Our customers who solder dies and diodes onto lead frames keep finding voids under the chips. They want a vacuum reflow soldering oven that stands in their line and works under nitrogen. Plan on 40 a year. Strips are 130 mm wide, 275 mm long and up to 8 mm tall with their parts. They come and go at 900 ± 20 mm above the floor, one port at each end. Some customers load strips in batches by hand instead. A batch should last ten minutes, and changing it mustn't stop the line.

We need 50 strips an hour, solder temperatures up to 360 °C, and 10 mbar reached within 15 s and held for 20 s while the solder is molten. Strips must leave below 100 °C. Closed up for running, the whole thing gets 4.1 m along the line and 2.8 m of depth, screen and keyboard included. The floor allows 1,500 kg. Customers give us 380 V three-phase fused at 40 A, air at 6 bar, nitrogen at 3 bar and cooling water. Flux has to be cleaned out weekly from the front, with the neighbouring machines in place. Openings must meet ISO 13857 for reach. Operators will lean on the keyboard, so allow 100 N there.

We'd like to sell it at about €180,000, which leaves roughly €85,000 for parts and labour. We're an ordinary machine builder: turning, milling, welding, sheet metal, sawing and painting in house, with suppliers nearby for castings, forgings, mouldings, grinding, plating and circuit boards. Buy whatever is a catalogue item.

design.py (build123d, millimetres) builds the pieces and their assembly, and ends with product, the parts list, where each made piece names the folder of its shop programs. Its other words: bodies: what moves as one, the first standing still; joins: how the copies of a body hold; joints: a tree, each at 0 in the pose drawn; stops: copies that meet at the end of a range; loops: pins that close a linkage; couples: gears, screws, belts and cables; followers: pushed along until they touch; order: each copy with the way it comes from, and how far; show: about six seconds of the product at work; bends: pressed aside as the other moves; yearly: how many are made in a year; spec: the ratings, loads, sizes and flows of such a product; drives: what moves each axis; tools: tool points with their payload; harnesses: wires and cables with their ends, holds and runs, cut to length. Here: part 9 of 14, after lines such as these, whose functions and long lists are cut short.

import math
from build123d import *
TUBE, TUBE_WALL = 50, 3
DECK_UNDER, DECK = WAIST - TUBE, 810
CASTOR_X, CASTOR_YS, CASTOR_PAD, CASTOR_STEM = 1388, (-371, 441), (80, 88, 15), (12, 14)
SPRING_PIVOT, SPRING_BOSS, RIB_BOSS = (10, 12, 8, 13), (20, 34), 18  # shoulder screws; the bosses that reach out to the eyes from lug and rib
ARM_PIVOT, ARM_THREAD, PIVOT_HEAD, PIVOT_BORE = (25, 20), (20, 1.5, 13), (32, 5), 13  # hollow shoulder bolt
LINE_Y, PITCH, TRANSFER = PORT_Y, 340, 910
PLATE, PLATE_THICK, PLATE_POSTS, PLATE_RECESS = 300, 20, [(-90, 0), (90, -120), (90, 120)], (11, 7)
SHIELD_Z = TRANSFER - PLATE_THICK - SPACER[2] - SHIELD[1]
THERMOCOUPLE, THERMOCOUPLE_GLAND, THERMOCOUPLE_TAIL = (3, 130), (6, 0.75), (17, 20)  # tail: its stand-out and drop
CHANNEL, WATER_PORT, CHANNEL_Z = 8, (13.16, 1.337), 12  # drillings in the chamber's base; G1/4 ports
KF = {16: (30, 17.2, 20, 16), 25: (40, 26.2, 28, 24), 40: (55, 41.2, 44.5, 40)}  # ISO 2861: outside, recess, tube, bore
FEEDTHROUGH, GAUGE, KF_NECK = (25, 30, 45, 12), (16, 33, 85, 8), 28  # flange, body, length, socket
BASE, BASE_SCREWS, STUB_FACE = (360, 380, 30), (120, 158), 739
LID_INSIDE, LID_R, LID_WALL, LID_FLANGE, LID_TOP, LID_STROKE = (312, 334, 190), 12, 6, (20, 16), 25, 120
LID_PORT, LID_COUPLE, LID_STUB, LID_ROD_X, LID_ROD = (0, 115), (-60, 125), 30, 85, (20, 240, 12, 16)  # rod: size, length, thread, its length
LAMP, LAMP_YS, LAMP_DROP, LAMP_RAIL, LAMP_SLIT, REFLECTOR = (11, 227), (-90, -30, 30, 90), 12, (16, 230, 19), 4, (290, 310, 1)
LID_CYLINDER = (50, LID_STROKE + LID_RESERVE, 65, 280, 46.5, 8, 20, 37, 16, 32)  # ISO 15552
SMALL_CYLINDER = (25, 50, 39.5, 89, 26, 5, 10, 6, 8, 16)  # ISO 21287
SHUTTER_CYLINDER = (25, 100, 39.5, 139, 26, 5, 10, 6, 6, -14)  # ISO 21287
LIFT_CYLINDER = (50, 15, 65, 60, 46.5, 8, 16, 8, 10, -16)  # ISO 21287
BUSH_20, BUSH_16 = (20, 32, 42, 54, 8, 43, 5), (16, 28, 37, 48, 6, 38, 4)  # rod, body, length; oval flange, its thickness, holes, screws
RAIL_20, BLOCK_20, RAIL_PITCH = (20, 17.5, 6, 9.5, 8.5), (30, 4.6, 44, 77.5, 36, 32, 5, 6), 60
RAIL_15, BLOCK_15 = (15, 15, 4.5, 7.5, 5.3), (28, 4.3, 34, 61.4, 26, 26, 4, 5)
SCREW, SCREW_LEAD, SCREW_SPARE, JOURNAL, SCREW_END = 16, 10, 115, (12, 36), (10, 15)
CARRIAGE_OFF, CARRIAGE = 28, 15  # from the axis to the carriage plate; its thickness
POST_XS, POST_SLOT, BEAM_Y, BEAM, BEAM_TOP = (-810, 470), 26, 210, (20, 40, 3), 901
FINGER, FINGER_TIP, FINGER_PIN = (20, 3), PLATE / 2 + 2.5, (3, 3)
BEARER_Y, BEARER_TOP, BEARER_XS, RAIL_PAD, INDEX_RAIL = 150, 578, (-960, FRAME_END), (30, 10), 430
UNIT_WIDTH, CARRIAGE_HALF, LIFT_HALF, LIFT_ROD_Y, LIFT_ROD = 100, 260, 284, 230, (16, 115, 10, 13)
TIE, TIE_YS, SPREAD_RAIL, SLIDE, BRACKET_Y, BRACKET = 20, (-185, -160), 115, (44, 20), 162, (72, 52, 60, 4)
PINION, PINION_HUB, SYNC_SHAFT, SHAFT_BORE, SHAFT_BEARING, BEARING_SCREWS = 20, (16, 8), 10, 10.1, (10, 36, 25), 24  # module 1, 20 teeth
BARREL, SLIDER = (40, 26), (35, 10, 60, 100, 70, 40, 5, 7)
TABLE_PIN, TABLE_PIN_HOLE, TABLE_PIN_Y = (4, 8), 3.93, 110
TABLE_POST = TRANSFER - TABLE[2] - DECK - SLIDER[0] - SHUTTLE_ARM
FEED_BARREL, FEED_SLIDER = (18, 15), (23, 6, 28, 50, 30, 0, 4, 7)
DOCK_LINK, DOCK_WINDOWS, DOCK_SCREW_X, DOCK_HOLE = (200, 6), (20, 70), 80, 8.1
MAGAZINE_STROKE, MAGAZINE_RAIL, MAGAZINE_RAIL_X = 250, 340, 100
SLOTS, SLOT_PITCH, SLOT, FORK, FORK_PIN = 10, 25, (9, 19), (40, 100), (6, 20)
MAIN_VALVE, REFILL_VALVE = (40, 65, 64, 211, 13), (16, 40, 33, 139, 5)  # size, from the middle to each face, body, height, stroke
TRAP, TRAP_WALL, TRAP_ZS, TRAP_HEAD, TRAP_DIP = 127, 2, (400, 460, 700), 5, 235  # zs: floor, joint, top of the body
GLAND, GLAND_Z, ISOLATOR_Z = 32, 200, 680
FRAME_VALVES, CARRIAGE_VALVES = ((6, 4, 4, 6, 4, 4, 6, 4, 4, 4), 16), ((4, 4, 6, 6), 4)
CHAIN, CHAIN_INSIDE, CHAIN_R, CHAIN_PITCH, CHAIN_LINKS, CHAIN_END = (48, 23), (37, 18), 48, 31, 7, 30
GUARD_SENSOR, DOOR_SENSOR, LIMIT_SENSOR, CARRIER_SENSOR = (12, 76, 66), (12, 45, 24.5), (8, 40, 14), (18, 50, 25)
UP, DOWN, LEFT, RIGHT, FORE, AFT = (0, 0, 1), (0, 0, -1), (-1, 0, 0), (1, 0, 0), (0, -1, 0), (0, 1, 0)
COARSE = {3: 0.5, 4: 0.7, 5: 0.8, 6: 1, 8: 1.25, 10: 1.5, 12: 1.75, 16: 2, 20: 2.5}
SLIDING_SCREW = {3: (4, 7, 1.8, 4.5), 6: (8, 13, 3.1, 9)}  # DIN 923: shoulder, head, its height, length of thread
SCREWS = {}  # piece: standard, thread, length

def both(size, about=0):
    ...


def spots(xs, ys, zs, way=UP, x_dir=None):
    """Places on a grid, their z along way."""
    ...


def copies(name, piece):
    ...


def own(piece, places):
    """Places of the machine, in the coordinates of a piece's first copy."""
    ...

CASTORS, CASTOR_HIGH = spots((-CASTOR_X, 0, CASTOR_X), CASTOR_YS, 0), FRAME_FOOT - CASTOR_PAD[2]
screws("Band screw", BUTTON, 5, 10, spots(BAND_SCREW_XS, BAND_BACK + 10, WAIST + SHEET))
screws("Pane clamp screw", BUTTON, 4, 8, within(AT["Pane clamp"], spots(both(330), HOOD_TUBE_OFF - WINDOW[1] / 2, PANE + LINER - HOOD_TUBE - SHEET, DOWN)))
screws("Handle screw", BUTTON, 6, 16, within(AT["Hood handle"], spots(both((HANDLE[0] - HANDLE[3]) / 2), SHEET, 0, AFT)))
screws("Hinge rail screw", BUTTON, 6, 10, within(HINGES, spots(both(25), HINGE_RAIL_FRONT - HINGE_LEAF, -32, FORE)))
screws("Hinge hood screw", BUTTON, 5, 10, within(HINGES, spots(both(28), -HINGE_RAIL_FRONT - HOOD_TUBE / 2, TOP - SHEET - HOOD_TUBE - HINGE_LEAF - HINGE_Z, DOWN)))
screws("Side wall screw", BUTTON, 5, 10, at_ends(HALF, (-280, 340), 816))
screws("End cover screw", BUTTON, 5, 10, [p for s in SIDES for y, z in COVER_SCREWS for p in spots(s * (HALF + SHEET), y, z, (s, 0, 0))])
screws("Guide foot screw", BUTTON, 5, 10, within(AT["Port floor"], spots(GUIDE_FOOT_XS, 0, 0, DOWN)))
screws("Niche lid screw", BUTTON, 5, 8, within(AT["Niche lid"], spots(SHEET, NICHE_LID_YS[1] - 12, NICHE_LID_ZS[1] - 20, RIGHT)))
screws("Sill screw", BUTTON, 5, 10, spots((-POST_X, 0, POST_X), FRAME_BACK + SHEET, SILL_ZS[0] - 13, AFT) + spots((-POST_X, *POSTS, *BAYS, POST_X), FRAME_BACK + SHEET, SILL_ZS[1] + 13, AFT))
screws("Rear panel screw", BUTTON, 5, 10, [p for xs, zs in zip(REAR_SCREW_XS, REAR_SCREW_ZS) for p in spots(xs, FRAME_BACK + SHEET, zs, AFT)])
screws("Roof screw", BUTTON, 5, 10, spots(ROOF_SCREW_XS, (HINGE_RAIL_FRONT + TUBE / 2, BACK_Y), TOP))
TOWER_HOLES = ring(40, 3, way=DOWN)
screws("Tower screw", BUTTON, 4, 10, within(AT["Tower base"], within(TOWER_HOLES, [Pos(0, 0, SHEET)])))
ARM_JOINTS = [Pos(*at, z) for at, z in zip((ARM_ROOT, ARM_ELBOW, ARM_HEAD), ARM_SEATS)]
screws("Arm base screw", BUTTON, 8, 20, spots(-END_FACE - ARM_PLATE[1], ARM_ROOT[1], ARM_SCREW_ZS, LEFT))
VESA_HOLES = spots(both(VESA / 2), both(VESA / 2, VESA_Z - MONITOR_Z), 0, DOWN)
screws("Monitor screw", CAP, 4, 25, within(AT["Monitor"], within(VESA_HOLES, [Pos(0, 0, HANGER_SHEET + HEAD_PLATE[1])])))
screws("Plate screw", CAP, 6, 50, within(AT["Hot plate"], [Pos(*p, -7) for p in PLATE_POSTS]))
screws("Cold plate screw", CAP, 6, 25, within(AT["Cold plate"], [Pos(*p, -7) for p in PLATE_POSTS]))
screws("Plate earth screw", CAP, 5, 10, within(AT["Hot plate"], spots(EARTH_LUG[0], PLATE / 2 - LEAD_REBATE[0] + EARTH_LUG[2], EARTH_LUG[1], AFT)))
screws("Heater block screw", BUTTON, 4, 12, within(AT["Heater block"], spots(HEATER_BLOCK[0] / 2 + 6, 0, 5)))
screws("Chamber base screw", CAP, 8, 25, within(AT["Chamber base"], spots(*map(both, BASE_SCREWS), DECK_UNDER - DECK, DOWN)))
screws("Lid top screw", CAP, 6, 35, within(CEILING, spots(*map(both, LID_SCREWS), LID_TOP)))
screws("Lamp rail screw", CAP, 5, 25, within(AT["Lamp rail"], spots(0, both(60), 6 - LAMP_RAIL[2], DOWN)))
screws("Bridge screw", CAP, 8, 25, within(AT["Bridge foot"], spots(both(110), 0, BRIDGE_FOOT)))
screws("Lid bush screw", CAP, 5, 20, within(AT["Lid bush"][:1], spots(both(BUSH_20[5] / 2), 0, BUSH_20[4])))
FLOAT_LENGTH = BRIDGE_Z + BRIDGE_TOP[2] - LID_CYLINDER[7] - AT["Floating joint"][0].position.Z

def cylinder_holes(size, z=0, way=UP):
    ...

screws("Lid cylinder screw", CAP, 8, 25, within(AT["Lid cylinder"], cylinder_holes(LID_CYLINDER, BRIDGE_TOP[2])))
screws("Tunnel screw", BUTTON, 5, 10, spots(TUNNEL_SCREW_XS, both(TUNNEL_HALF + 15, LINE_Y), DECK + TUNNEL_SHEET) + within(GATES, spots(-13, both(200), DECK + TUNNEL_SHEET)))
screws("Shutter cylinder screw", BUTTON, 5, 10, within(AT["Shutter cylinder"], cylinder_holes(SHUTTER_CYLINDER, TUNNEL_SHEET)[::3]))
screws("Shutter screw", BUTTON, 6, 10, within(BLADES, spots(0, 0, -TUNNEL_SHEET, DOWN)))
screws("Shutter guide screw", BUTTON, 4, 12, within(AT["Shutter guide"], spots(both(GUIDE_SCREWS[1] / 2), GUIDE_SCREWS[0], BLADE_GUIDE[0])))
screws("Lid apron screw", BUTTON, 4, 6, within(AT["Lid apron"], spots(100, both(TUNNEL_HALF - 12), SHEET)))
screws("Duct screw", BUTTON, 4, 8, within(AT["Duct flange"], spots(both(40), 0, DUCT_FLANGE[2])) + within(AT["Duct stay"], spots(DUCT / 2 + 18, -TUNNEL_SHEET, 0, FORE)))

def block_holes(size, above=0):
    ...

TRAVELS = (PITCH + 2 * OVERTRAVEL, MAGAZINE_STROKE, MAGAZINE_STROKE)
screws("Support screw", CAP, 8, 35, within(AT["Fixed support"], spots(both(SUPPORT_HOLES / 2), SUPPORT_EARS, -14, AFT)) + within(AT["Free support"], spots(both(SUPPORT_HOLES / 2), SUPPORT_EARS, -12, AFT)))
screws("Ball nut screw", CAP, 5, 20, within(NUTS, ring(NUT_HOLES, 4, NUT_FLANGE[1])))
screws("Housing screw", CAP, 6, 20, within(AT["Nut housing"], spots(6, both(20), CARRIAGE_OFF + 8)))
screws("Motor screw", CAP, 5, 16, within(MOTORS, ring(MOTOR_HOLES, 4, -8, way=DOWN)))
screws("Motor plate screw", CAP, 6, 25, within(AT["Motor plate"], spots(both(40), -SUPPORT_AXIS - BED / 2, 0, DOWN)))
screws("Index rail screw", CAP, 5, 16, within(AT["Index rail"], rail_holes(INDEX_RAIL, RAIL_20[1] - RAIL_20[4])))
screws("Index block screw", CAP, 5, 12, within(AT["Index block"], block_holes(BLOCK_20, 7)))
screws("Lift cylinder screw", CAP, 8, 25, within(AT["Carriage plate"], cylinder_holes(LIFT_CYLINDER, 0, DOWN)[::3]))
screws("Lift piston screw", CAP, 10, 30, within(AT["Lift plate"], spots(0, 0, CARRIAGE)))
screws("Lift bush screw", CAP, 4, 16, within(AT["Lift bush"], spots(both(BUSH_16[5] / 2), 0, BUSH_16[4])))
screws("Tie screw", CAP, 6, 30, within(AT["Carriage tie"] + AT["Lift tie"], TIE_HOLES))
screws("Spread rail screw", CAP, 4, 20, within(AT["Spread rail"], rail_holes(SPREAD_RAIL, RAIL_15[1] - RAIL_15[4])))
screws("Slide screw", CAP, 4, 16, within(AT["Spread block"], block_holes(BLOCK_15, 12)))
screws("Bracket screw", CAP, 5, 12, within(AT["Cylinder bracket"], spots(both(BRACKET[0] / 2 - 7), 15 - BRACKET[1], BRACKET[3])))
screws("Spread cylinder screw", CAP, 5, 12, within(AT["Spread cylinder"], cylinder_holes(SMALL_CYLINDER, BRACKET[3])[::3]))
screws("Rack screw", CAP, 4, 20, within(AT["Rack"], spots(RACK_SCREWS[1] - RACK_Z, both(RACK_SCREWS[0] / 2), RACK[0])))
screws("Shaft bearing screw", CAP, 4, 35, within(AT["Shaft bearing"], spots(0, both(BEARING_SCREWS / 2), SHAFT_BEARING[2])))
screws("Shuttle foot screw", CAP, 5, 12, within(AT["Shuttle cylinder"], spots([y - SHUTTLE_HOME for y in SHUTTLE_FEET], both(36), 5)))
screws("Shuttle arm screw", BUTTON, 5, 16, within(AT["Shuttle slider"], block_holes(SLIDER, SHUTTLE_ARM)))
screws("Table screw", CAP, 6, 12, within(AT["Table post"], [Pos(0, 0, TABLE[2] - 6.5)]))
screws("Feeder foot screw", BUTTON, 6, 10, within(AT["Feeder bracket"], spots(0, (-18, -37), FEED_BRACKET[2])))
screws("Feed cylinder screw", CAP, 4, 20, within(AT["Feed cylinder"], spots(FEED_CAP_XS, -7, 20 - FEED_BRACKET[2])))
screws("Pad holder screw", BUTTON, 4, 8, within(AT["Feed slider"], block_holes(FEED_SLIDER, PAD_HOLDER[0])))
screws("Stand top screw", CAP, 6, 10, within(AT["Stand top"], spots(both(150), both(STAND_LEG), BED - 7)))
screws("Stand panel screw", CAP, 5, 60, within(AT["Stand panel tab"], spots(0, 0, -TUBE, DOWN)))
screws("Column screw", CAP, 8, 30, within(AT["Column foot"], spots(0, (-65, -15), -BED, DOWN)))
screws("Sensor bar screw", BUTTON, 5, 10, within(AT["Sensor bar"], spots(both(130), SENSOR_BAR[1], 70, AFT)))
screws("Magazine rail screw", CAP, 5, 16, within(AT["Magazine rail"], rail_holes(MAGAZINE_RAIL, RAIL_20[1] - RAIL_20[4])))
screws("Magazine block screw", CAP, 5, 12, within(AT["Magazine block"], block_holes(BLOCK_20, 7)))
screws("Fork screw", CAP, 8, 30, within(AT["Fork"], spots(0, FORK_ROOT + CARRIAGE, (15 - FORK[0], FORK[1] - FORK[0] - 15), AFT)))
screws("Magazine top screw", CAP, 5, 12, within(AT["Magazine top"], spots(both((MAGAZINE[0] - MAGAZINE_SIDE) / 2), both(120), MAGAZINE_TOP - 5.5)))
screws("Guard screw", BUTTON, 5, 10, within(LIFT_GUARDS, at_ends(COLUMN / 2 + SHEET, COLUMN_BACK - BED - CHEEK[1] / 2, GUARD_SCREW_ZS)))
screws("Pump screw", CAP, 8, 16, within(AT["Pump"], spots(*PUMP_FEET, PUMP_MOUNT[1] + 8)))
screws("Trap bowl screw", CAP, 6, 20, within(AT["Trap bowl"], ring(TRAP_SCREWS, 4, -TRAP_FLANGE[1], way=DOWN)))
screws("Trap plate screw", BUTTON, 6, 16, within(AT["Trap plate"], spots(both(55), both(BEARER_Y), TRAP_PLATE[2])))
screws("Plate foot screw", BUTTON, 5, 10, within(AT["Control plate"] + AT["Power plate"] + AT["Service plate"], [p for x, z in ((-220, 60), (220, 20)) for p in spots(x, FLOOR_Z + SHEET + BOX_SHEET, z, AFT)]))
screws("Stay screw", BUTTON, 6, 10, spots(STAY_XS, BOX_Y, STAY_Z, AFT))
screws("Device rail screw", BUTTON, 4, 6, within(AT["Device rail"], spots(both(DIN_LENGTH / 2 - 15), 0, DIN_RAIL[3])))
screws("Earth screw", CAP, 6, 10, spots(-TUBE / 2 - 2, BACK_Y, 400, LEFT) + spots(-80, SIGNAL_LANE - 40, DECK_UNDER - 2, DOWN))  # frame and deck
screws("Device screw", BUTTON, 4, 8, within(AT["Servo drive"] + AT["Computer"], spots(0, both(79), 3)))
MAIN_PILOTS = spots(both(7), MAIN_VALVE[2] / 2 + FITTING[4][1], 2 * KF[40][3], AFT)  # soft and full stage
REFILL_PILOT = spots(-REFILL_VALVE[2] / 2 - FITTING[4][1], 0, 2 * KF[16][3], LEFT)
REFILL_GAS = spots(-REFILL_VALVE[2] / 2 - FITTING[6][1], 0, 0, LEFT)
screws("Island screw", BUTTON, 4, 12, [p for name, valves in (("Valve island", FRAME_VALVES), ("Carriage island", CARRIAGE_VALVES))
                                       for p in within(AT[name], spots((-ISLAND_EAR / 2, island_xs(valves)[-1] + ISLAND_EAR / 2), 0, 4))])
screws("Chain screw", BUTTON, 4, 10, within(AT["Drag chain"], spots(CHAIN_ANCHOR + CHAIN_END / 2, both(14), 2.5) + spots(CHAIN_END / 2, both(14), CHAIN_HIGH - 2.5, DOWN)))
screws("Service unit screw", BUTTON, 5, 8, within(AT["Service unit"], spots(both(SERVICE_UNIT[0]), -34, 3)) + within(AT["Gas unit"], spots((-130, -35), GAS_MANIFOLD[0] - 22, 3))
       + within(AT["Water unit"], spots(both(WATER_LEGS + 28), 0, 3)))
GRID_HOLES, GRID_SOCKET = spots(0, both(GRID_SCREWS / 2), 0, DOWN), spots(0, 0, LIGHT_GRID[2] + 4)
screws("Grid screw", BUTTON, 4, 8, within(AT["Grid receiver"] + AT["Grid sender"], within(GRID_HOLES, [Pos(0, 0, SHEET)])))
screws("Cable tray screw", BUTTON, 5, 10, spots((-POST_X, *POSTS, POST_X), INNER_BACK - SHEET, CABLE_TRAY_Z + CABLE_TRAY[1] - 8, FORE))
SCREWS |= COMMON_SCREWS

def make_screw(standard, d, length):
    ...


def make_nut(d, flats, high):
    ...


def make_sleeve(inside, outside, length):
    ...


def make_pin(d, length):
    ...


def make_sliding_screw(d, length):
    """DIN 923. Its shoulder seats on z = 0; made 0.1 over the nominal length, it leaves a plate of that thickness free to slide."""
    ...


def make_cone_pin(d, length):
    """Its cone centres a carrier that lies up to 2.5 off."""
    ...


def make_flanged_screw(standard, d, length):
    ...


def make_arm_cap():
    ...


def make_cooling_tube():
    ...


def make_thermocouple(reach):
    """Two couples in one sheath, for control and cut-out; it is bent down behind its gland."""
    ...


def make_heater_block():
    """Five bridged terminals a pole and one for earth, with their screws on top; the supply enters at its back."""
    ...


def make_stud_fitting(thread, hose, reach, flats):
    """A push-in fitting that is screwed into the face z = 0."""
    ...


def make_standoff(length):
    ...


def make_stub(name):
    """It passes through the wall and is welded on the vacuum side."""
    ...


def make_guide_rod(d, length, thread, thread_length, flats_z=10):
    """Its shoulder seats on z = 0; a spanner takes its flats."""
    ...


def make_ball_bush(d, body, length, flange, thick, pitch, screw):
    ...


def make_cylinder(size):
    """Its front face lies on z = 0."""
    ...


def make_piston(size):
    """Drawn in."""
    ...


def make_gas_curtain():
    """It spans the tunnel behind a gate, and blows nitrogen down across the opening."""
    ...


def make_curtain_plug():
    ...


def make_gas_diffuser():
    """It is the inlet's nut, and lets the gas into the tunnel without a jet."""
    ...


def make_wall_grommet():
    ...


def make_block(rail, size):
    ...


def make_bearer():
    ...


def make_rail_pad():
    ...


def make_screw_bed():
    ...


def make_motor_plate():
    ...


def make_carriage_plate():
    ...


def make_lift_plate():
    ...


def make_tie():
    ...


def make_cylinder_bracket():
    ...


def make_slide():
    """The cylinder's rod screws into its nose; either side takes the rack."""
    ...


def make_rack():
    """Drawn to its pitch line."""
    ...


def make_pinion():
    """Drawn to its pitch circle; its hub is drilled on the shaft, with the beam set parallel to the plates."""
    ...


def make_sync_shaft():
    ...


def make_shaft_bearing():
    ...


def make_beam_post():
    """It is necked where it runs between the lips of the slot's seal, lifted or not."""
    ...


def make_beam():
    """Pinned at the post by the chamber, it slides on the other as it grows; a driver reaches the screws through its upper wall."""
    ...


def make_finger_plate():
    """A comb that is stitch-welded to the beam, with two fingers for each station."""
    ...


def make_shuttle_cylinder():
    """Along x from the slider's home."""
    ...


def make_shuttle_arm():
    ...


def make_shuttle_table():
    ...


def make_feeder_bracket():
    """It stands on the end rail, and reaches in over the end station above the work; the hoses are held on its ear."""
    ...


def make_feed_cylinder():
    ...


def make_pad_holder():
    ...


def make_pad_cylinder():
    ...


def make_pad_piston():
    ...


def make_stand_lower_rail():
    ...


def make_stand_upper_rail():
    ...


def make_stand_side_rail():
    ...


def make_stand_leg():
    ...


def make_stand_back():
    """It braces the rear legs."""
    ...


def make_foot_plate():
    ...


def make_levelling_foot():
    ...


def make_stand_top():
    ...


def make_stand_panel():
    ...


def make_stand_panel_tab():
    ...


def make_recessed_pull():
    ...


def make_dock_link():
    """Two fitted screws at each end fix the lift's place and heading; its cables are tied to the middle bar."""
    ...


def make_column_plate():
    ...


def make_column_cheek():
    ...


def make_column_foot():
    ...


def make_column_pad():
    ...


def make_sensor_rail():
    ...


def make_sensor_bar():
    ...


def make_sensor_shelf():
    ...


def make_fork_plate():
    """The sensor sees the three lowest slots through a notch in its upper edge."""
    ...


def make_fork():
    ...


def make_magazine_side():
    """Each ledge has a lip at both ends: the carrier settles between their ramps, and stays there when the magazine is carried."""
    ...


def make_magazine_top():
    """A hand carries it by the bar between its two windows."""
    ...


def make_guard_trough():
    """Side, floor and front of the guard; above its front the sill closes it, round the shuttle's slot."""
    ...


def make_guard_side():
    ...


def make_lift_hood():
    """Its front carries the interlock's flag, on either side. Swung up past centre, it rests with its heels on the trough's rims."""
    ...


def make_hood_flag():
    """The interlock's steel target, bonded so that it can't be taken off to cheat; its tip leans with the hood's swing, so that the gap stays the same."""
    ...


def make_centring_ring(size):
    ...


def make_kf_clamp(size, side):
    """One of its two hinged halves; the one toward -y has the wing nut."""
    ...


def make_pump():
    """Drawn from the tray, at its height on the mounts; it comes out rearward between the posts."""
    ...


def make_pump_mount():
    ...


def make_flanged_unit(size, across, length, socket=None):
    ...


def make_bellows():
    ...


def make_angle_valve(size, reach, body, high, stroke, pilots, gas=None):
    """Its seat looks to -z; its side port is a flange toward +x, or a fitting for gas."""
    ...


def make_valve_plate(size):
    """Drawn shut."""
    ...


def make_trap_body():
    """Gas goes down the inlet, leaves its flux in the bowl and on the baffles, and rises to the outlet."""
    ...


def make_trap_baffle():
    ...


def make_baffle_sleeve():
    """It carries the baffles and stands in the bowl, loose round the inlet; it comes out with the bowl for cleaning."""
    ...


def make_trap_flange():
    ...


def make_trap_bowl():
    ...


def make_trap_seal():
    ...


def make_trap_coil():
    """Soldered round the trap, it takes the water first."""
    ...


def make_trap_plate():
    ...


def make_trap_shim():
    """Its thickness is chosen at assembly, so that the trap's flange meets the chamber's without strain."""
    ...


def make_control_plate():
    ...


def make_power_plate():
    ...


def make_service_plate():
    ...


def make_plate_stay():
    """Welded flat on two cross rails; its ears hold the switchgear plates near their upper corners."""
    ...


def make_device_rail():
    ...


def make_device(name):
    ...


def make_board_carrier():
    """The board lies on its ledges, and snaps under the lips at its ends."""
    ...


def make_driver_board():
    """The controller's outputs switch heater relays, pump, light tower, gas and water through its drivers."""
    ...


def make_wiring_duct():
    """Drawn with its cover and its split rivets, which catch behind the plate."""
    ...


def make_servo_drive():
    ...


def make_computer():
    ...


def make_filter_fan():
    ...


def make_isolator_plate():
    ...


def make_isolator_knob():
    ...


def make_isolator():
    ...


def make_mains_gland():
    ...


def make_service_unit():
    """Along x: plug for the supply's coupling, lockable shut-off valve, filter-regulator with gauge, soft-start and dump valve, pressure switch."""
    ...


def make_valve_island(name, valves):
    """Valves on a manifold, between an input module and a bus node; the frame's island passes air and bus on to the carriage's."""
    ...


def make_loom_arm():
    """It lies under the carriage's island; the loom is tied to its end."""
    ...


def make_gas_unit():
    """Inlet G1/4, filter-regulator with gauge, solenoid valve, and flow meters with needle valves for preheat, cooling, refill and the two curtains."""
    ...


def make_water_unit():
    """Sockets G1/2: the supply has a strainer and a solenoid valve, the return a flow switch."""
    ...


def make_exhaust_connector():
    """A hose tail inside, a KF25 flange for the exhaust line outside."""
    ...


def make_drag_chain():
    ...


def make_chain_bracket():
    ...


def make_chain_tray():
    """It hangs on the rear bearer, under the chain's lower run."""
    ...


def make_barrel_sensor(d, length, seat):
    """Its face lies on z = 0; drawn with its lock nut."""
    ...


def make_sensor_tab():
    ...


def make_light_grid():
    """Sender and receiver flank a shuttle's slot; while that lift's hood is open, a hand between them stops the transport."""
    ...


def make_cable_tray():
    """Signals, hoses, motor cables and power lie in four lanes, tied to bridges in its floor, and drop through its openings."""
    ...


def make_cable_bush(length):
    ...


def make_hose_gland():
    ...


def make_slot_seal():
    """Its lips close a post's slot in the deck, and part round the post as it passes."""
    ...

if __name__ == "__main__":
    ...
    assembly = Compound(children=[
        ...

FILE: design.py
        *copies("Bearer", make_bearer()),  # Bearer
        *copies("Rail pad", make_rail_pad()),  # Rail pad
        *copies("Screw bed", make_screw_bed()),  # Screw bed
        *copies("Motor plate", make_motor_plate()),  # Motor plate
        *copies("Carriage plate", make_carriage_plate()),  # Carriage plate
        *copies("Lift cylinder", make_cylinder(LIFT_CYLINDER)),  # Lift cylinder
        *copies("Lift piston", make_piston(LIFT_CYLINDER)),  # Lift piston
        *copies("Lift bush", make_ball_bush(*BUSH_16)),  # Lift bush
        *copies("Lift rod", make_guide_rod(*LIFT_ROD)),  # Lift rod
        *copies("Lift plate", make_lift_plate()),  # Lift plate
        *copies("Carriage tie", make_tie()),  # Carriage tie
        *copies("Lift tie", make_tie()),  # Lift tie
        *copies("Spread cylinder", make_cylinder(SMALL_CYLINDER)),  # Spread cylinder
        *copies("Spread piston", make_piston(SMALL_CYLINDER)),  # Spread piston
        *copies("Cylinder bracket", make_cylinder_bracket()),  # Cylinder bracket
        *copies("Slide", make_slide()),  # Slide
        *copies("Rack", make_rack()),  # Rack
        *copies("Pinion", make_pinion()),  # Pinion
        *copies("Pinion pin", make_pin(3, PINION_HUB[0])),  # Pinion pin
        *copies("Sync shaft", make_sync_shaft()),  # Sync shaft
        *copies("Shaft bearing", make_shaft_bearing()),  # Shaft bearing
        *copies("Shaft bearing screw", make_screw(*SCREWS["Shaft bearing screw"])),  # Shaft bearing screw
        *copies("Beam post", make_beam_post()),  # Beam post
        *copies("Beam", make_beam()),  # Beam
        *copies("Finger plate", make_finger_plate()),  # Finger plate
        *copies("Finger pin", make_cone_pin(*FINGER_PIN)),  # Finger pin
        *copies("Beam screw", make_sliding_screw(6, BEAM[2])),  # Beam screw
        *copies("Shuttle cylinder", make_shuttle_cylinder()),  # Shuttle cylinder
        *copies("Shuttle slider", make_block(BARREL, SLIDER)),  # Shuttle slider
        *copies("Shuttle arm", make_shuttle_arm()),  # Shuttle arm
        *copies("Table post", make_standoff(TABLE_POST)),  # Table post
        *copies("Table pin", make_cone_pin(*TABLE_PIN)),  # Table pin
        *copies("Feeder bracket", make_feeder_bracket()),  # Feeder bracket
        *copies("Feed cylinder", make_feed_cylinder()),  # Feed cylinder
        *copies("Feed slider", make_block(FEED_BARREL, FEED_SLIDER)),  # Feed slider
        *copies("Pad holder", make_pad_holder()),  # Pad holder
        *copies("Pad cylinder", make_pad_cylinder()),  # Pad cylinder
        *copies("Pad piston", make_pad_piston()),  # Pad piston
        *copies("Shuttle table", make_shuttle_table()),  # Shuttle table
        *copies("Stand lower rail", make_stand_lower_rail()),  # Stand lower rail
        *copies("Stand upper rail", make_stand_upper_rail()),  # Stand upper rail
        *copies("Stand side rail", make_stand_side_rail()),  # Stand side rail
        *copies("Stand leg", make_stand_leg()),  # Stand leg
        *copies("Stand back", make_stand_back()),  # Stand back
        *copies("Foot plate", make_foot_plate()),  # Foot plate
        *copies("Levelling foot", make_levelling_foot()),  # Levelling foot
        *copies("Stand top", make_stand_top()),  # Stand top
        *copies("Stand panel", make_stand_panel()),  # Stand panel
        *copies("Stand panel tab", make_stand_panel_tab()),  # Stand panel tab
        *copies("Recessed pull", make_recessed_pull()),  # Recessed pull
        *copies("Dock link", make_dock_link()),  # Dock link
        *copies("Dock screw", make_sliding_screw(6, DOCK_LINK[1])),  # Dock screw
        *copies("Column plate", make_column_plate()),  # Column plate
        *copies("Column cheek", make_column_cheek()),  # Column cheek
        *copies("Column foot", make_column_foot()),  # Column foot
        *copies("Column pad", make_column_pad()),  # Column pad
        *copies("Sensor rail", make_sensor_rail()),  # Sensor rail
        *copies("Sensor bar", make_sensor_bar()),  # Sensor bar
        *copies("Sensor shelf", make_sensor_shelf()),  # Sensor shelf
        *copies("Fork plate", make_fork_plate()),  # Fork plate
        *copies("Fork", make_fork()),  # Fork
        *copies("Fork pin", make_pin(*FORK_PIN)),  # Fork pin
        *copies("Magazine side", make_magazine_side()),  # Magazine side
        *copies("Magazine top", make_magazine_top()),  # Magazine top
        *copies("Guard trough", make_guard_trough()),  # Guard trough
        *copies("Guard side", make_guard_side()),  # Guard side
        *copies("Lift hood", make_lift_hood()),  # Lift hood
        *copies("Lift hood pivot", make_sliding_screw(6, 3)),  # Lift hood pivot
        *copies("Hood flag", make_hood_flag()),  # Hood flag
        *copies("Large ring", make_centring_ring(40)),  # Large ring
        *copies("Middle ring", make_centring_ring(25)),  # Middle ring
        *copies("Small ring", make_centring_ring(16)),  # Small ring
        *copies("Large clamp", make_kf_clamp(40, -1)),  # Large clamp
        *copies("Large clamp jaw", make_kf_clamp(40, 1)),  # Large clamp jaw
        *copies("Middle clamp", make_kf_clamp(25, -1)),  # Middle clamp
        *copies("Middle clamp jaw", make_kf_clamp(25, 1)),  # Middle clamp jaw
        *copies("Small clamp", make_kf_clamp(16, -1)),  # Small clamp
        *copies("Small clamp jaw", make_kf_clamp(16, 1)),  # Small clamp jaw
        *copies("Pump", make_pump()),  # Pump
        *copies("Pump mount", make_pump_mount()),  # Pump mount
        *copies("Power feedthrough", make_flanged_unit(*FEEDTHROUGH)),  # Power feedthrough
        *copies("Sensor feedthrough", make_flanged_unit(*FEEDTHROUGH)),  # Sensor feedthrough
        *copies("Lamp feedthrough", make_flanged_unit(*FEEDTHROUGH)),  # Lamp feedthrough
        *copies("Vacuum gauge", make_flanged_unit(*GAUGE)),  # Vacuum gauge
        *copies("Relief valve", make_flanged_unit(16, 28, 55)),  # Relief valve
        *copies("Bellows", make_bellows()),  # Bellows
        *copies("Main valve", make_angle_valve(*MAIN_VALVE, MAIN_PILOTS)),  # Main valve
        *copies("Refill valve", make_angle_valve(*REFILL_VALVE, REFILL_PILOT, REFILL_GAS)),  # Refill valve
        *copies("Main valve plate", make_valve_plate(40)),  # Main valve plate
        *copies("Refill valve plate", make_valve_plate(16)),  # Refill valve plate
        *copies("Trap inlet", make_stub("Trap inlet")),  # Trap inlet
        *copies("Trap outlet", make_stub("Trap outlet")),  # Trap outlet
        *copies("Trap body", make_trap_body()),  # Trap body
        *copies("Trap head", make_sleeve(KF[40][2], TRAP, TRAP_HEAD)),  # Trap head
        *copies("Trap baffle", make_trap_baffle()),  # Trap baffle
        *copies("Baffle sleeve", make_baffle_sleeve()),  # Baffle sleeve
        *copies("Trap flange", make_trap_flange()),  # Trap flange
        *copies("Trap bowl", make_trap_bowl()),  # Trap bowl
        *copies("Trap seal", make_trap_seal()),  # Trap seal
        *copies("Trap plate", make_trap_plate()),  # Trap plate
        *copies("Trap shim", make_trap_shim()),  # Trap shim
        *copies("Control plate", make_control_plate()),  # Control plate
        *copies("Power plate", make_power_plate()),  # Power plate
        *copies("Service plate", make_service_plate()),  # Service plate
        *copies("Plate stay", make_plate_stay()),  # Plate stay
        *copies("Device rail", make_device_rail()),  # Device rail
        *copies("Power supply", make_device("Power supply")),  # Power supply
        *copies("Controller", make_device("Controller")),  # Controller
        *copies("Signal module", make_device("Signal module")),  # Signal module
        *copies("Thermocouple module", make_device("Thermocouple module")),  # Thermocouple module
        *copies("Safety relay", make_device("Safety relay")),  # Safety relay
        *copies("Main breaker", make_device("Main breaker")),  # Main breaker
        *copies("Zone breakers", make_device("Zone breakers")),  # Zone breakers
        *copies("Contactor", make_device("Contactor")),  # Contactor
        *copies("Pump starter", make_device("Pump starter")),  # Pump starter
        *copies("Heater relay", make_device("Heater relay")),  # Heater relay
        *copies("Terminal row", make_device("Terminal row")),  # Terminal row
        *copies("Servo drive", make_servo_drive()),  # Servo drive
        *copies("Computer", make_computer()),  # Computer
        *copies("Filter fan", make_filter_fan()),  # Filter fan
        *copies("Isolator plate", make_isolator_plate()),  # Isolator plate
        *copies("Isolator knob", make_isolator_knob()),  # Isolator knob
        *copies("Isolator", make_isolator()),  # Isolator
        *copies("Mains gland", make_mains_gland()),  # Mains gland
        *copies("Gland nut", make_nut(GLAND, 41, 7)),  # Gland nut
        *copies("Arm cap", make_arm_cap()),  # Arm cap
        *copies("Service unit", make_service_unit()),  # Service unit
        *copies("Valve island", make_valve_island("Valve island", FRAME_VALVES)),  # Valve island
        *copies("Carriage island", make_valve_island("Carriage island", CARRIAGE_VALVES)),  # Carriage island
        *copies("Drag chain", make_drag_chain()),  # Drag chain
        *copies("Chain bracket", make_chain_bracket()),  # Chain bracket
        *copies("Chain tray", make_chain_tray()),  # Chain tray
        *copies("Guard sensor", make_barrel_sensor(*GUARD_SENSOR)),  # Guard sensor
        *copies("Door sensor", make_barrel_sensor(*DOOR_SENSOR)),  # Door sensor
        *copies("Limit sensor", make_barrel_sensor(*LIMIT_SENSOR)),  # Limit sensor
        *copies("Carrier sensor", make_barrel_sensor(*CARRIER_SENSOR)),  # Carrier sensor
        *copies("Sensor tab", make_sensor_tab()),  # Sensor tab
        *copies("Grid receiver", make_light_grid()),  # Grid receiver
        *copies("Grid sender", make_light_grid()),  # Grid sender
        *copies("Cable tray", make_cable_tray()),  # Cable tray
        *copies("Deck bush", make_cable_bush(DECK - DECK_UNDER + 1)),  # Deck bush
        *copies("Hose gland", make_hose_gland()),  # Hose gland
        *copies("Rail bush", make_cable_bush(TUBE + 3)),  # Rail bush
        *copies("Slot seal", make_slot_seal()),  # Slot seal
        *copies("Thermocouple", make_thermocouple(THERMOCOUPLE[1])),  # Thermocouple
        *copies("Plate earth screw", make_screw(*SCREWS["Plate earth screw"])),  # Plate earth screw
        *copies("Lid thermocouple", make_thermocouple(LID_TOP + 2 * LAMP_DROP)),  # Lid thermocouple
        *copies("Heater block", make_heater_block()),  # Heater block
        *copies("Cooling tube", make_cooling_tube()),  # Cooling tube
        *copies("Trap coil", make_trap_coil()),  # Trap coil
        *copies("Water fitting", make_stud_fitting(WATER_PORT[0], 8, 8, 17)),  # Water fitting
        *copies("Gas inlet", make_stud_fitting(10, 6, 8, 13)),  # Gas inlet
        *copies("Gas diffuser", make_gas_diffuser()),  # Gas diffuser
        *copies("Gas curtain", make_gas_curtain()),  # Gas curtain
        *copies("Curtain plug", make_curtain_plug()),  # Curtain plug
        *copies("Wall grommet", make_wall_grommet()),  # Wall grommet
        *copies("Loom arm", make_loom_arm()),  # Loom arm
        *copies("Gas unit", make_gas_unit()),  # Gas unit
        *copies("Water unit", make_water_unit()),  # Water unit
        *copies("Exhaust connector", make_exhaust_connector()),  # Exhaust connector
        *copies("Limit controller", make_device("Limit controller")),  # Limit controller
        *copies("Control breaker", make_device("Control breaker")),  # Control breaker
        *copies("Board carrier", make_board_carrier()),  # Board carrier
        *copies("Driver board", make_driver_board()),  # Driver board
        *copies("Wiring duct", make_wiring_duct()),  # Wiring duct
        *copies("Handle screw", make_screw(*SCREWS["Handle screw"])),  # Handle screw
        *copies("Arm base screw", make_screw(*SCREWS["Arm base screw"])),  # Arm base screw
        *copies("Plate screw", make_screw(*SCREWS["Plate screw"])),  # Plate screw
        *copies("Lamp rail screw", make_screw(*SCREWS["Lamp rail screw"])),  # Lamp rail screw

        *copies("Lid top screw", make_screw(*SCREWS["Lid top screw"])),  # Lid top screw
        *copies("Support screw", make_screw(*SCREWS["Support screw"])),  # Support screw
        *copies("Lift piston screw", make_screw(*SCREWS["Lift piston screw"])),  # Lift piston screw
        *copies("Tie screw", make_screw(*SCREWS["Tie screw"])),  # Tie screw
        *copies("Shuttle arm screw", make_screw(*SCREWS["Shuttle arm screw"])),  # Shuttle arm screw
        *copies("Table screw", make_screw(*SCREWS["Table screw"])),  # Table screw
        *copies("Stand top screw", make_screw(*SCREWS["Stand top screw"])),  # Stand top screw
        *copies("Stand panel screw", make_screw(*SCREWS["Stand panel screw"])),  # Stand panel screw
        *copies("Pump screw", make_screw(*SCREWS["Pump screw"])),  # Pump screw
        *copies("Trap plate screw", make_flanged_screw(*SCREWS["Trap plate screw"])),  # Trap plate screw
        *copies("Earth screw", make_screw(*SCREWS["Earth screw"])),  # Earth screw
        *copies("Sheet screw", make_screw(*SCREWS["Sheet screw"])),  # Sheet screw
        *copies("Short sheet screw", make_screw(*SCREWS["Short sheet screw"])),  # Short sheet screw
        *copies("Large sheet screw", make_screw(*SCREWS["Large sheet screw"])),  # Large sheet screw
        *copies("Small sheet screw", make_screw(*SCREWS["Small sheet screw"])),  # Small sheet screw
        *copies("Short fixing screw", make_screw(*SCREWS["Short fixing screw"])),  # Short fixing screw
        *copies("Fixing screw", make_screw(*SCREWS["Fixing screw"])),  # Fixing screw
        *copies("Long fixing screw", make_screw(*SCREWS["Long fixing screw"])),  # Long fixing screw
        *copies("Small block screw", make_screw(*SCREWS["Small block screw"])),  # Small block screw
        *copies("Small rail screw", make_screw(*SCREWS["Small rail screw"])),  # Small rail screw
        *copies("Mounting screw", make_screw(*SCREWS["Mounting screw"])),  # Mounting screw
        *copies("Block screw", make_screw(*SCREWS["Block screw"])),  # Block screw
        *copies("Rail screw", make_screw(*SCREWS["Rail screw"])),  # Rail screw
        *copies("Small flange screw", make_screw(*SCREWS["Small flange screw"])),  # Small flange screw
        *copies("Seat screw", make_screw(*SCREWS["Seat screw"])),  # Seat screw
        *copies("Long seat screw", make_screw(*SCREWS["Long seat screw"])),  # Long seat screw
        *copies("Flange screw", make_screw(*SCREWS["Flange screw"])),  # Flange screw
        *copies("Long flange screw", make_screw(*SCREWS["Long flange screw"])),  # Long flange screw
    ])


# ---- Product: pieces
def made(material, finish, threads=None):
    return {"material": material, "finish": finish, **({"threads": threads} if threads else {})}


def bought(name, material, finish, grams, threads=None):
    return {"bought": name, "grams": grams, **made(material, finish, threads)}


def point(place, z=0):
    return [round(v, 3) for v in (place * Pos(0, 0, z)).position]


def way_of(place, local=UP):
    return [round(v, 5) + 0.0 for v in (place * Pos(*local)).position - place.position]


def male(d, span, pitch=None):
    return [{"male": True, "d": d, "pitch": pitch or COARSE[d], "from": [0, 0, span[0]], "to": [0, 0, span[1]]}]


def female(d, places, depth, pitch=None):
    return [{"male": False, "d": d, "pitch": pitch or COARSE[d], "from": point(p), "to": point(p, -depth)} for p in places]


def standoff(length):
    return bought(f"hexagon standoff M6 x {length}, male and female", "stainless steel 304", "stainless", length, male(6, (-length - 9, -length)) + female(6, [Location()], 14))


def sliding_screw(d, length):
    return bought(f"shoulder screw DIN 923 M{d} x {length}", "stainless steel 304", "stainless", round(d ** 3 / 36), male(d, (-SLIDING_SCREW[d][3], 0)))


def safety_glass(size, finish, grams):
    return bought(f"toughened tinted glass pane {size}, EN 12150", "glass", finish, grams)


def cylinder(name, size, grams):
    return bought(name, "aluminium", "aluminium", grams, female(size[5], cylinder_holes(size) + cylinder_holes(size, -size[3], DOWN), 14))


def piston(name, size, grams, pitch=None):
    out, d, length = size[7:]
    return bought(name, "steel C45", "chrome", grams, male(d, (out, out + length), pitch) if length > 0 else female(d, spots(0, 0, out), -length))


def rod_thread(size):
    return male(size[2], (-size[3], -2 * COARSE[size[2]]))


def arm_link(name, k):
    return {**SILVER, "threads": female(ARM_THREAD[0], own(name, ARM_JOINTS[k:k + 1]), ARM_THREAD[2] + 3, ARM_THREAD[1])}


def sensor(name, size, grams):
    return bought(name, "brass", "nickel", grams, male(size[0], (-size[2], -1), 1))


def light_grid(half):
    return bought(f"safety light grid {half}, type 4, resolution 14, 140 high, 24 V 2 W", "aluminium", "#e8b400 paint", 90, female(4, GRID_HOLES, 8))


def block_threads(size):
    return female(size[6], block_holes(size), size[7])


def kf_ring(size, grams):
    return bought(f"centring ring KF{size} with FKM O-ring", "stainless steel 304", "stainless", grams)


def kf_clamp(size, grams):
    return bought(f"hinged clamp with wing nut for KF{size} flanges", "aluminium", "aluminium", grams)


def device(name, grams):
    return bought(name, "pc v0", "light grey plastic", grams)


WHITE, BLUE, DEEP_BLUE, FRAME_GREY, DARK_GREY = "#dfdfe1 paint", "#4a5a8c paint", "#2c3a63 paint", "#cfcfd1 paint", "#4c4c4e paint"
DARK_GLASS, GREY_GLASS = "#101012 plastic", "#6d6c72 plastic"
FRAME_STEEL, DARK_STEEL, STAND_STEEL = (made("mild steel S235", paint) for paint in (FRAME_GREY, DARK_GREY, "#c2c2c4 paint"))
STAINLESS, GALVANISED = made("stainless steel 304", "stainless"), made("galvanised steel DX51D", "zinc steel")
CHROMIUM_STEEL = made("stainless steel 430", "stainless")  # it grows three fifths as much as 304
ALUMINIUM, SILVER = made("aluminium 6061-T6", "aluminium"), made("aluminium 6061-T6", "#c0c1c4 paint")
THUMB_SCREW = bought("thumb screw M5 x 12", "steel", "black paint", 20, male(5, (-12, 0)))
LATCH, LOCK = "snap-in quarter-turn lever latch with key and detent", "snap-in quarter-turn cam lock 19 with detent"
GAS_SPRING = "gas spring 10/22, 500 N"
CASTOR = "levelling castor with steel stem M12, wheel 63, 103 high, 500 kg"
RACK_SET = "rack set, module 1: rack 10 x 15 x 72 and pinion of 20 teeth with hub"
FEED_AIR = "guided rodless air cylinder 10 x 150 with throttle fittings and two reed switches"
PAD_AIR = "screw-in air cylinder 6 x 15, M10 x 1, single-acting with spring return, with an antistatic FKM cap on its rod"
PUSH_BUTTON, EMERGENCY_STOP = "push button 22, 24 V", "emergency stop button 22, head 40, latching"
LIGHT_TOWER, ISOLATOR = "light tower 70, three colours, 24 V", "rotary handle for a switch-disconnector, with detent"
LID_AIR = "air cylinder {} x {} with rod lock, throttle fittings and two reed switches".format(*LID_CYLINDER)
SHUTTER_AIR = "compact air cylinder {} x {} with throttle fittings and two reed switches".format(*SHUTTER_CYLINDER)
SMALL_AIR, LIFT_AIR = (f"compact air cylinder {size[0]} x {size[1]} with throttle fittings and a two-point switch" for size in (SMALL_CYLINDER, LIFT_CYLINDER))
RODLESS = "guided rodless air cylinder 20 x 760 with throttle fittings and two reed switches"
DRAG_CHAIN = f"drag chain {CHAIN_INSIDE[1]} x {CHAIN_INSIDE[0]} inside, R {CHAIN_R}, travel {TRAVELS[0]}"
INDEX_GUIDE, MAGAZINE_GUIDE, SPREAD_GUIDE = (f"profile rail and carriage {size[0]}, {length} long" for size, length in ((RAIL_20, INDEX_RAIL), (RAIL_20, MAGAZINE_RAIL), (RAIL_15, SPREAD_RAIL)))
INDEX_SCREW, MAGAZINE_SCREW = (f"ball screw {SCREW} x {SCREW_LEAD}, thread {travel + SCREW_SPARE} long" for travel in TRAVELS[:2])
FIXED_SUPPORT, FREE_SUPPORT = "fixed screw support EK12", "free screw support EF12"
INDEX_SERVO, MAGAZINE_SERVO = "servo motor 60, 230 V 400 W, 1.27 N m", "servo motor 60 with brake, 230 V 400 W, 1.27 N m"
MAIN_VALVE_UNIT, REFILL_VALVE_UNIT = "two-stage angle valve KF40 with air cylinder, spring-shut", "angle valve KF16 with air cylinder, spring-shut"

PIECES = {
    "Base rail": FRAME_STEEL,
    "Base cross rail": FRAME_STEEL,
    "Front post": FRAME_STEEL,
    "Front corner post": FRAME_STEEL,
    "Rear post": FRAME_STEEL,
    "Rear corner post": FRAME_STEEL,
    "Front rail": FRAME_STEEL,
    "End rail": FRAME_STEEL,
    "Deck ledge": FRAME_STEEL,
    "Deck rail": FRAME_STEEL,
    "Strut stub": FRAME_STEEL,
    "Strut": FRAME_STEEL,
    "Roof back rail": FRAME_STEEL,
    "Roof end rail": FRAME_STEEL,
    "Hinge rail": FRAME_STEEL,
    "Roof cross rail": FRAME_STEEL,
    "Mullion": FRAME_STEEL,
    "Latch keeper": FRAME_STEEL,
    "Spring lug": FRAME_STEEL,
    "Spring boss": made("structural steel S355", FRAME_GREY),
    "Console bracket": FRAME_STEEL,
    "Castor pad": FRAME_STEEL,
    "Castor body": bought(CASTOR, "aluminium", "#b9babc paint", 850, male(CASTOR_STEM[0], (CASTOR_HIGH, CASTOR_HIGH + CASTOR_STEM[1]))),
    "Castor wheel": bought(CASTOR, "PA6", "black plastic", 110),
    "Floor pan": made("steel DC01", FRAME_GREY),
    "Pump tray": FRAME_STEEL,
    "Tray bar": FRAME_STEEL,
    "Band": made("steel DC01", BLUE),
    "Band angle": made("steel DC01", BLUE),
    "Band cap": made("steel DC01", BLUE),
    "Front panel": made("steel DC01", WHITE),
    "Hatch panel": made("steel DC01", WHITE),
    "Hatch": made("steel DC01", WHITE),
    "Hatch stud": {"bought": "STUD M5x10", "finish": WHITE},
    "Hatch nut": {"bought": "ISO4032 M5"},
    "Peg": {"bought": "ISO2338 6x24"},
    "Latch plate": bought(LATCH, "zinc", "#d9dadc paint", 110),
    "Latch lever": {**bought(LATCH, "zinc", "#d0d1d4 paint", 126), "inside": "black paint"},
    "Latch cam": bought(LATCH, "zinc steel", "zinc steel", 13),
    "Lock barrel": bought(LOCK, "zinc", "chrome", 35),
    "Lock plug": bought(LOCK, "zinc", "chrome", 25),
    "Lock cam": bought(LOCK, "zinc steel", "zinc steel", 15),
    "Hood": made("steel DC01", WHITE),
    "Hood rib": made("mild steel S235", WHITE),
    "Rib boss": made("structural steel S355", WHITE),
    "Hood tube": made("mild steel S235", WHITE),
    "Hood back tube": made("mild steel S235", WHITE),
    "Hood mullion": made("mild steel S235", WHITE),
    "Hood pane": safety_glass("1256 x 496 x 5", DARK_GLASS, 7770),
    "Pane clamp": made("steel DC01", "black paint"),
    "Pane liner": made("rubber EPDM", "black rubber"),
    "Hood handle": made("aluminium 6061-T6", "#c9cacd paint"),
    "Hood buffer": bought("push-in rubber buffer 12 x 3", "rubber", "black rubber", 0.5),
    "Hinge fixed leaf": bought("cranked hinge 80 x 3 with a stop at 70 degrees", "stainless steel 304", "stainless", 130),
    "Hinge moving leaf": bought("cranked hinge 80 x 3 with a stop at 70 degrees", "stainless steel 304", "stainless", 120),
    "Gas spring tube": bought(GAS_SPRING, "mild steel S235", "black paint", 290),
    "Gas spring rod": bought(GAS_SPRING, "steel C45", "chrome", 220),
    "Gas spring pivot": bought("shoulder screw ISO 7379 10 x 12, M8, with locking patch", "steel", "blackened steel", 22, male(SPRING_PIVOT[2], (-SPRING_PIVOT[3], 0))),
    "Plain pillar": made("steel DC01", WHITE),
    "Control pillar": made("steel DC01", WHITE),
    "Button bezel": bought(PUSH_BUTTON, "zinc", "#c4c5c8 paint", 25, male(22, (-14, 0), 1.5)),
    "Grey button": bought(PUSH_BUTTON, "PC", "#58595b plastic", 6),
    "Green button": bought(PUSH_BUTTON, "PC", "#2f9e44 plastic", 6),
    "Red button": bought(PUSH_BUTTON, "PC", "#e03135 plastic", 6),
    "Contact block": bought("contact block 1 NO + 2 NC on a ring nut M22 x 1.5", "PA6", "dark grey plastic", 25, female(22, spots(0, 0, 0, DOWN), 14, 1.5)),
    "Stop guard": bought("guard for an emergency stop button, 68 square", "PA6", "#f2cf2a plastic", 35),
    "Stop body": bought(EMERGENCY_STOP, "PA6", "#f2cf2a plastic", 14, male(22, (-14, 0), 1.5)),
    "Stop head": bought(EMERGENCY_STOP, "PA6", "#e03135 plastic", 14),
    "Side wall": made("steel DC01", WHITE),
    "Right end cover": made("steel DC01", BLUE),
    "Left end cover": made("steel DC01", BLUE),
    "Door threshold": made("steel DC01", BLUE),
    "Door lintel": made("steel DC01", BLUE),
    "Lock jamb": made("steel DC01", BLUE),
    "Right end door": made("steel DC01", BLUE),
    "Left end door": made("steel DC01", BLUE),
    "End pane": safety_glass("182 x 635 x 4", GREY_GLASS, 1140),
    "End door pane": safety_glass("347 x 500 x 4, one corner raked", GREY_GLASS, 1500),
    "Port shroud": made("steel DC01", BLUE),
    "Port plate": made("steel DC01", BLUE),
    "Port floor": made("steel DC01", BLUE),
    "Strip guide": STAINLESS,
    "Entry guide foot": STAINLESS,
    "Guide foot": STAINLESS,
    "Pump cover": made("steel DC01", BLUE),
    "Niche cover": made("steel DC01", BLUE),
    "Niche": made("steel DC01", DEEP_BLUE),
    "Niche lid": made("steel DC01", DEEP_BLUE),
    "Clinch nut": {"bought": "CLINCH M5"},
    "Niche knob": THUMB_SCREW,
    "Sill": made("steel DC01", WHITE),
    "Control rear panel": made("steel DC01", WHITE),
    "Power rear panel": made("steel DC01", WHITE),
    "Mains plate": FRAME_STEEL,
    "Pump rear panel": made("steel DC01", WHITE),
    "Service rear panel": made("steel DC01", WHITE),
    "Drive rear panel": made("steel DC01", WHITE),
    "Supply rear panel": made("steel DC01", WHITE),
    "Plain rear door": made("steel DC01", WHITE),
    "Locking rear door": made("steel DC01", WHITE),
    "Rear pane": safety_glass("224 x 480 x 4", DARK_GLASS, 1050),
    "Pivot plunger": bought("press-in spring plunger with knurled shank, pin 4", "stainless steel 304", "stainless", 6),
    "Pivot pin": bought("headed pivot pin 4 with shoulder, knurled under the head", "stainless steel 304", "stainless", 2),
    "Roof": made("steel DC01", WHITE),
    "Exhaust collar": made("steel DC01", WHITE),
    "Tower base": bought(LIGHT_TOWER, "PC", "#e2e2e4 plastic", 220, female(4, TOWER_HOLES, 10)),
    "Yellow lens": bought(LIGHT_TOWER, "PC", "#f0d23c plastic", 70),
    "Green lens": bought(LIGHT_TOWER, "PC", "#3a9e3f plastic", 70),
    "Red lens": bought(LIGHT_TOWER, "PC", "#d8363a plastic", 70),
    "Tower cap": bought(LIGHT_TOWER, "PC", "#ececec plastic", 20),
    "Arm base": arm_link("Arm base", 0),
    "Lower arm": arm_link("Lower arm", 1),
    "Upper arm": arm_link("Upper arm", 2),
    "Monitor head": SILVER,
    "Pivot spring": {**bought("disc spring 33.5 x 25.2 x 0.8, 1.2 high", "spring steel", "blackened steel", 2.4), "flexible": True},
    "Friction washer": bought("friction washer 25.2 x 44 x 1", "PA6", "black plastic", 1.2),
    "Arm pivot": made("stainless steel 303", "stainless", male(ARM_THREAD[0], (-ARM_THREAD[2], -2 * ARM_THREAD[1]), ARM_THREAD[1])),
    "Tray hanger": made("aluminium 5052-H32", "#a9aaac paint"),
    "Keyboard tray": made("aluminium 5052-H32", "#c6c7c9 paint"),
    "Monitor": bought("monitor 21.5 inch with one-cable link, VESA 100, 24 V 25 W", "ABS", "#2b2b2d plastic", 2400, female(4, VESA_HOLES, 10)),
    "Monitor screen": bought("monitor 21.5 inch with one-cable link, VESA 100, 24 V 25 W", "PC", "#14305c plastic", 800),
    "Keyboard": bought("cordless sealed flat keyboard", "ABS", "#2e2e30 plastic", 520),
    "Mouse pad": bought("mouse pad 82 x 112", "rubber", "#3a3a3c plastic", 15),
    "Mouse": bought("cordless mouse", "ABS", "black plastic", 80),
    "Deck": ALUMINIUM,
    "Deck screw": sliding_screw(6, 5),
    "Hot plate": made("copper", "nickel"),
    "Cold plate": ALUMINIUM,
    "Channel plug": bought("taper screw plug M10 x 1", "stainless steel 304", "stainless", 3, male(10, (-8, 0), 1)),
    "Cartridge heater": bought("screw-in cartridge heater 10 x 270, M12 x 1, 230 V 600 W", "stainless steel 304", "stainless", 105, male(12, (-8, 0), 1)),
    "Vacuum heater": bought("screw-in cartridge heater 10 x 270, M12 x 1, with hermetic end seal and potted leads, 230 V 600 W", "stainless steel 304", "stainless", 105, male(12, (-8, 0), 1)),
    "Heat shield": STAINLESS,
    "Ceramic spacer": bought("alumina spacer tube 6.6 x 16 x 24", "ceramic Al2O3", "white ceramic", 15),
    "Plate post": standoff(SHIELD_Z - DECK),
    "Cold plate post": standoff(TRANSFER - PLATE_THICK - DECK),
    "Chamber post": standoff(SHIELD_Z - DECK - BASE[2]),
    "Carrier": made("graphite", "#3b3b3d plastic"),
    "Chamber base": STAINLESS,
    "Pump stub": STAINLESS,
    "Feed stub": STAINLESS,
    "Small stub": STAINLESS,
    "Lid stub": STAINLESS,
    "Lid seal": bought("O-ring 418 x 5.33, FKM", "rubber FKM", "black rubber", 55),
    "Lid flange": STAINLESS,
    "Lid wall": STAINLESS,
    "Lid rim": STAINLESS,
    "Lid top seal": bought("O-ring 410 x 3, FKM", "rubber FKM", "black rubber", 17),
    "Lid top": made("stainless steel 304", "stainless", female(LID_ROD[2], spots(both(LID_ROD_X), 0, LID_TOP), 19)),
    "Reflector": made("stainless steel 304", "chrome"),
    "Lamp rail": made("ceramic machinable", "white ceramic"),
    "Lamp": bought("quartz infrared lamp 230 V 500 W, 227 long, with potted ends and leads", "quartz glass", "clear", 22),
    "Lid rod": made("hardened shaft steel", "chrome", rod_thread(LID_ROD)),
    "Floating joint": bought("floating joint M16 x 1.5", "steel", "zinc steel", 450, male(16, (-16, 0), 1.5) + female(16, spots(0, 0, FLOAT_LENGTH), 34, 1.5)),
    "Portal": FRAME_STEEL,
    "Bridge foot": FRAME_STEEL,
    "Bridge top": FRAME_STEEL,
    "Lid bush": bought("linear ball bush 20 with oval flange", "bearing steel", "ground steel", 150),
    "Floating bush screw": sliding_screw(3, BUSH_20[4]),
    "Lid cylinder": cylinder(LID_AIR, LID_CYLINDER, 1900),
    "Lid piston": piston(LID_AIR, LID_CYLINDER, 680, 1.5),
    "Front tunnel wall": STAINLESS,
    "Rear tunnel wall": STAINLESS,
    "Tunnel end": STAINLESS,
    "Load shutter": STAINLESS,
    "Unload shutter": STAINLESS,
    "Shutter cylinder": cylinder(SHUTTER_AIR, SHUTTER_CYLINDER, 340),
    "Shutter piston": piston(SHUTTER_AIR, SHUTTER_CYLINDER, 80),
    "Shutter guide": made("PEEK", "#b9a88c plastic"),
    "Tunnel cover": STAINLESS,
    "Cover box": STAINLESS,
    "Cover board": bought("calcium silicate insulating board 455 x 495 x 25", "ceramic", "white ceramic", 1390),
    "Cooler cover": STAINLESS,
    "Cooler box": STAINLESS,
    "Cooler board": bought("calcium silicate insulating board 615 x 495 x 25", "ceramic", "white ceramic", 1880),
    "Cover grip": STAINLESS,
    "Lid apron": STAINLESS,
    "Left duct": STAINLESS,
    "Right duct": STAINLESS,
    "Duct flange": STAINLESS,
    "Duct stay": STAINLESS,
    "Index rail": bought(INDEX_GUIDE, "bearing steel", "ground steel", 930),
    "Magazine rail": bought(MAGAZINE_GUIDE, "bearing steel", "ground steel", 750),
    "Spread rail": bought(SPREAD_GUIDE, "bearing steel", "ground steel", 175),
    "Index block": bought(INDEX_GUIDE, "bearing steel", "ground steel", 300, block_threads(BLOCK_20)),
    "Magazine block": bought(MAGAZINE_GUIDE, "bearing steel", "ground steel", 300, block_threads(BLOCK_20)),
    "Spread block": bought(SPREAD_GUIDE, "bearing steel", "ground steel", 180, block_threads(BLOCK_15)),
    "Index screw": bought(INDEX_SCREW, "bearing steel", "ground steel", 770),
    "Magazine screw": bought(MAGAZINE_SCREW, "bearing steel", "ground steel", 630),
    "Index nut": bought(INDEX_SCREW, "bearing steel", "ground steel", 241),
    "Magazine nut": bought(MAGAZINE_SCREW, "bearing steel", "ground steel", 241),
    "Nut housing": ALUMINIUM,
    "Fixed support": bought(FIXED_SUPPORT, "steel C45", "blackened steel", 361),
    "Free support": bought(FREE_SUPPORT, "steel C45", "blackened steel", 258),
    "Fixed bearing": bought(FIXED_SUPPORT, "bearing steel", "ground steel", 39),
    "Free bearing": bought(FREE_SUPPORT, "bearing steel", "ground steel", 20),
    "Stop ring": bought("ball screw stop ring 20 x 28 x 31", "cast polyurethane", "#c9822b plastic", 11),
    "Coupling": bought("bellows coupling 40 x 44 with clamp hubs, bores 10 and 14", "aluminium", "aluminium", 94),
    "Index motor": bought(INDEX_SERVO, "aluminium", "black paint", 1131),
    "Magazine motor": bought(MAGAZINE_SERVO, "aluminium", "black paint", 1357),
    "Index motor shaft": bought(INDEX_SERVO, "steel C45", "ground steel", 169),
    "Magazine motor shaft": bought(MAGAZINE_SERVO, "steel C45", "ground steel", 203),
    "Middle cross rail": FRAME_STEEL,
    "Bearer": FRAME_STEEL,
    "Rail pad": FRAME_STEEL,
    "Screw bed": FRAME_STEEL,
    "Motor plate": ALUMINIUM,
    "Carriage plate": ALUMINIUM,
    "Lift cylinder": cylinder(LIFT_AIR, LIFT_CYLINDER, 520),
    "Lift piston": piston(LIFT_AIR, LIFT_CYLINDER, 130),
    "Lift bush": bought("linear ball bush 16 with oval flange", "bearing steel", "ground steel", 100),
    "Lift rod": made("hardened shaft steel", "chrome", rod_thread(LIFT_ROD)),
    "Lift plate": made("aluminium 6061-T6", "aluminium", female(LIFT_ROD[2], spots(0, both(LIFT_ROD_Y), CARRIAGE), CARRIAGE)),
    "Carriage tie": ALUMINIUM,
    "Lift tie": ALUMINIUM,
    "Spread cylinder": cylinder(SMALL_AIR, SMALL_CYLINDER, 226),
    "Spread piston": piston(SMALL_AIR, SMALL_CYLINDER, 49),
    "Cylinder bracket": made("mild steel S235", "zinc steel"),
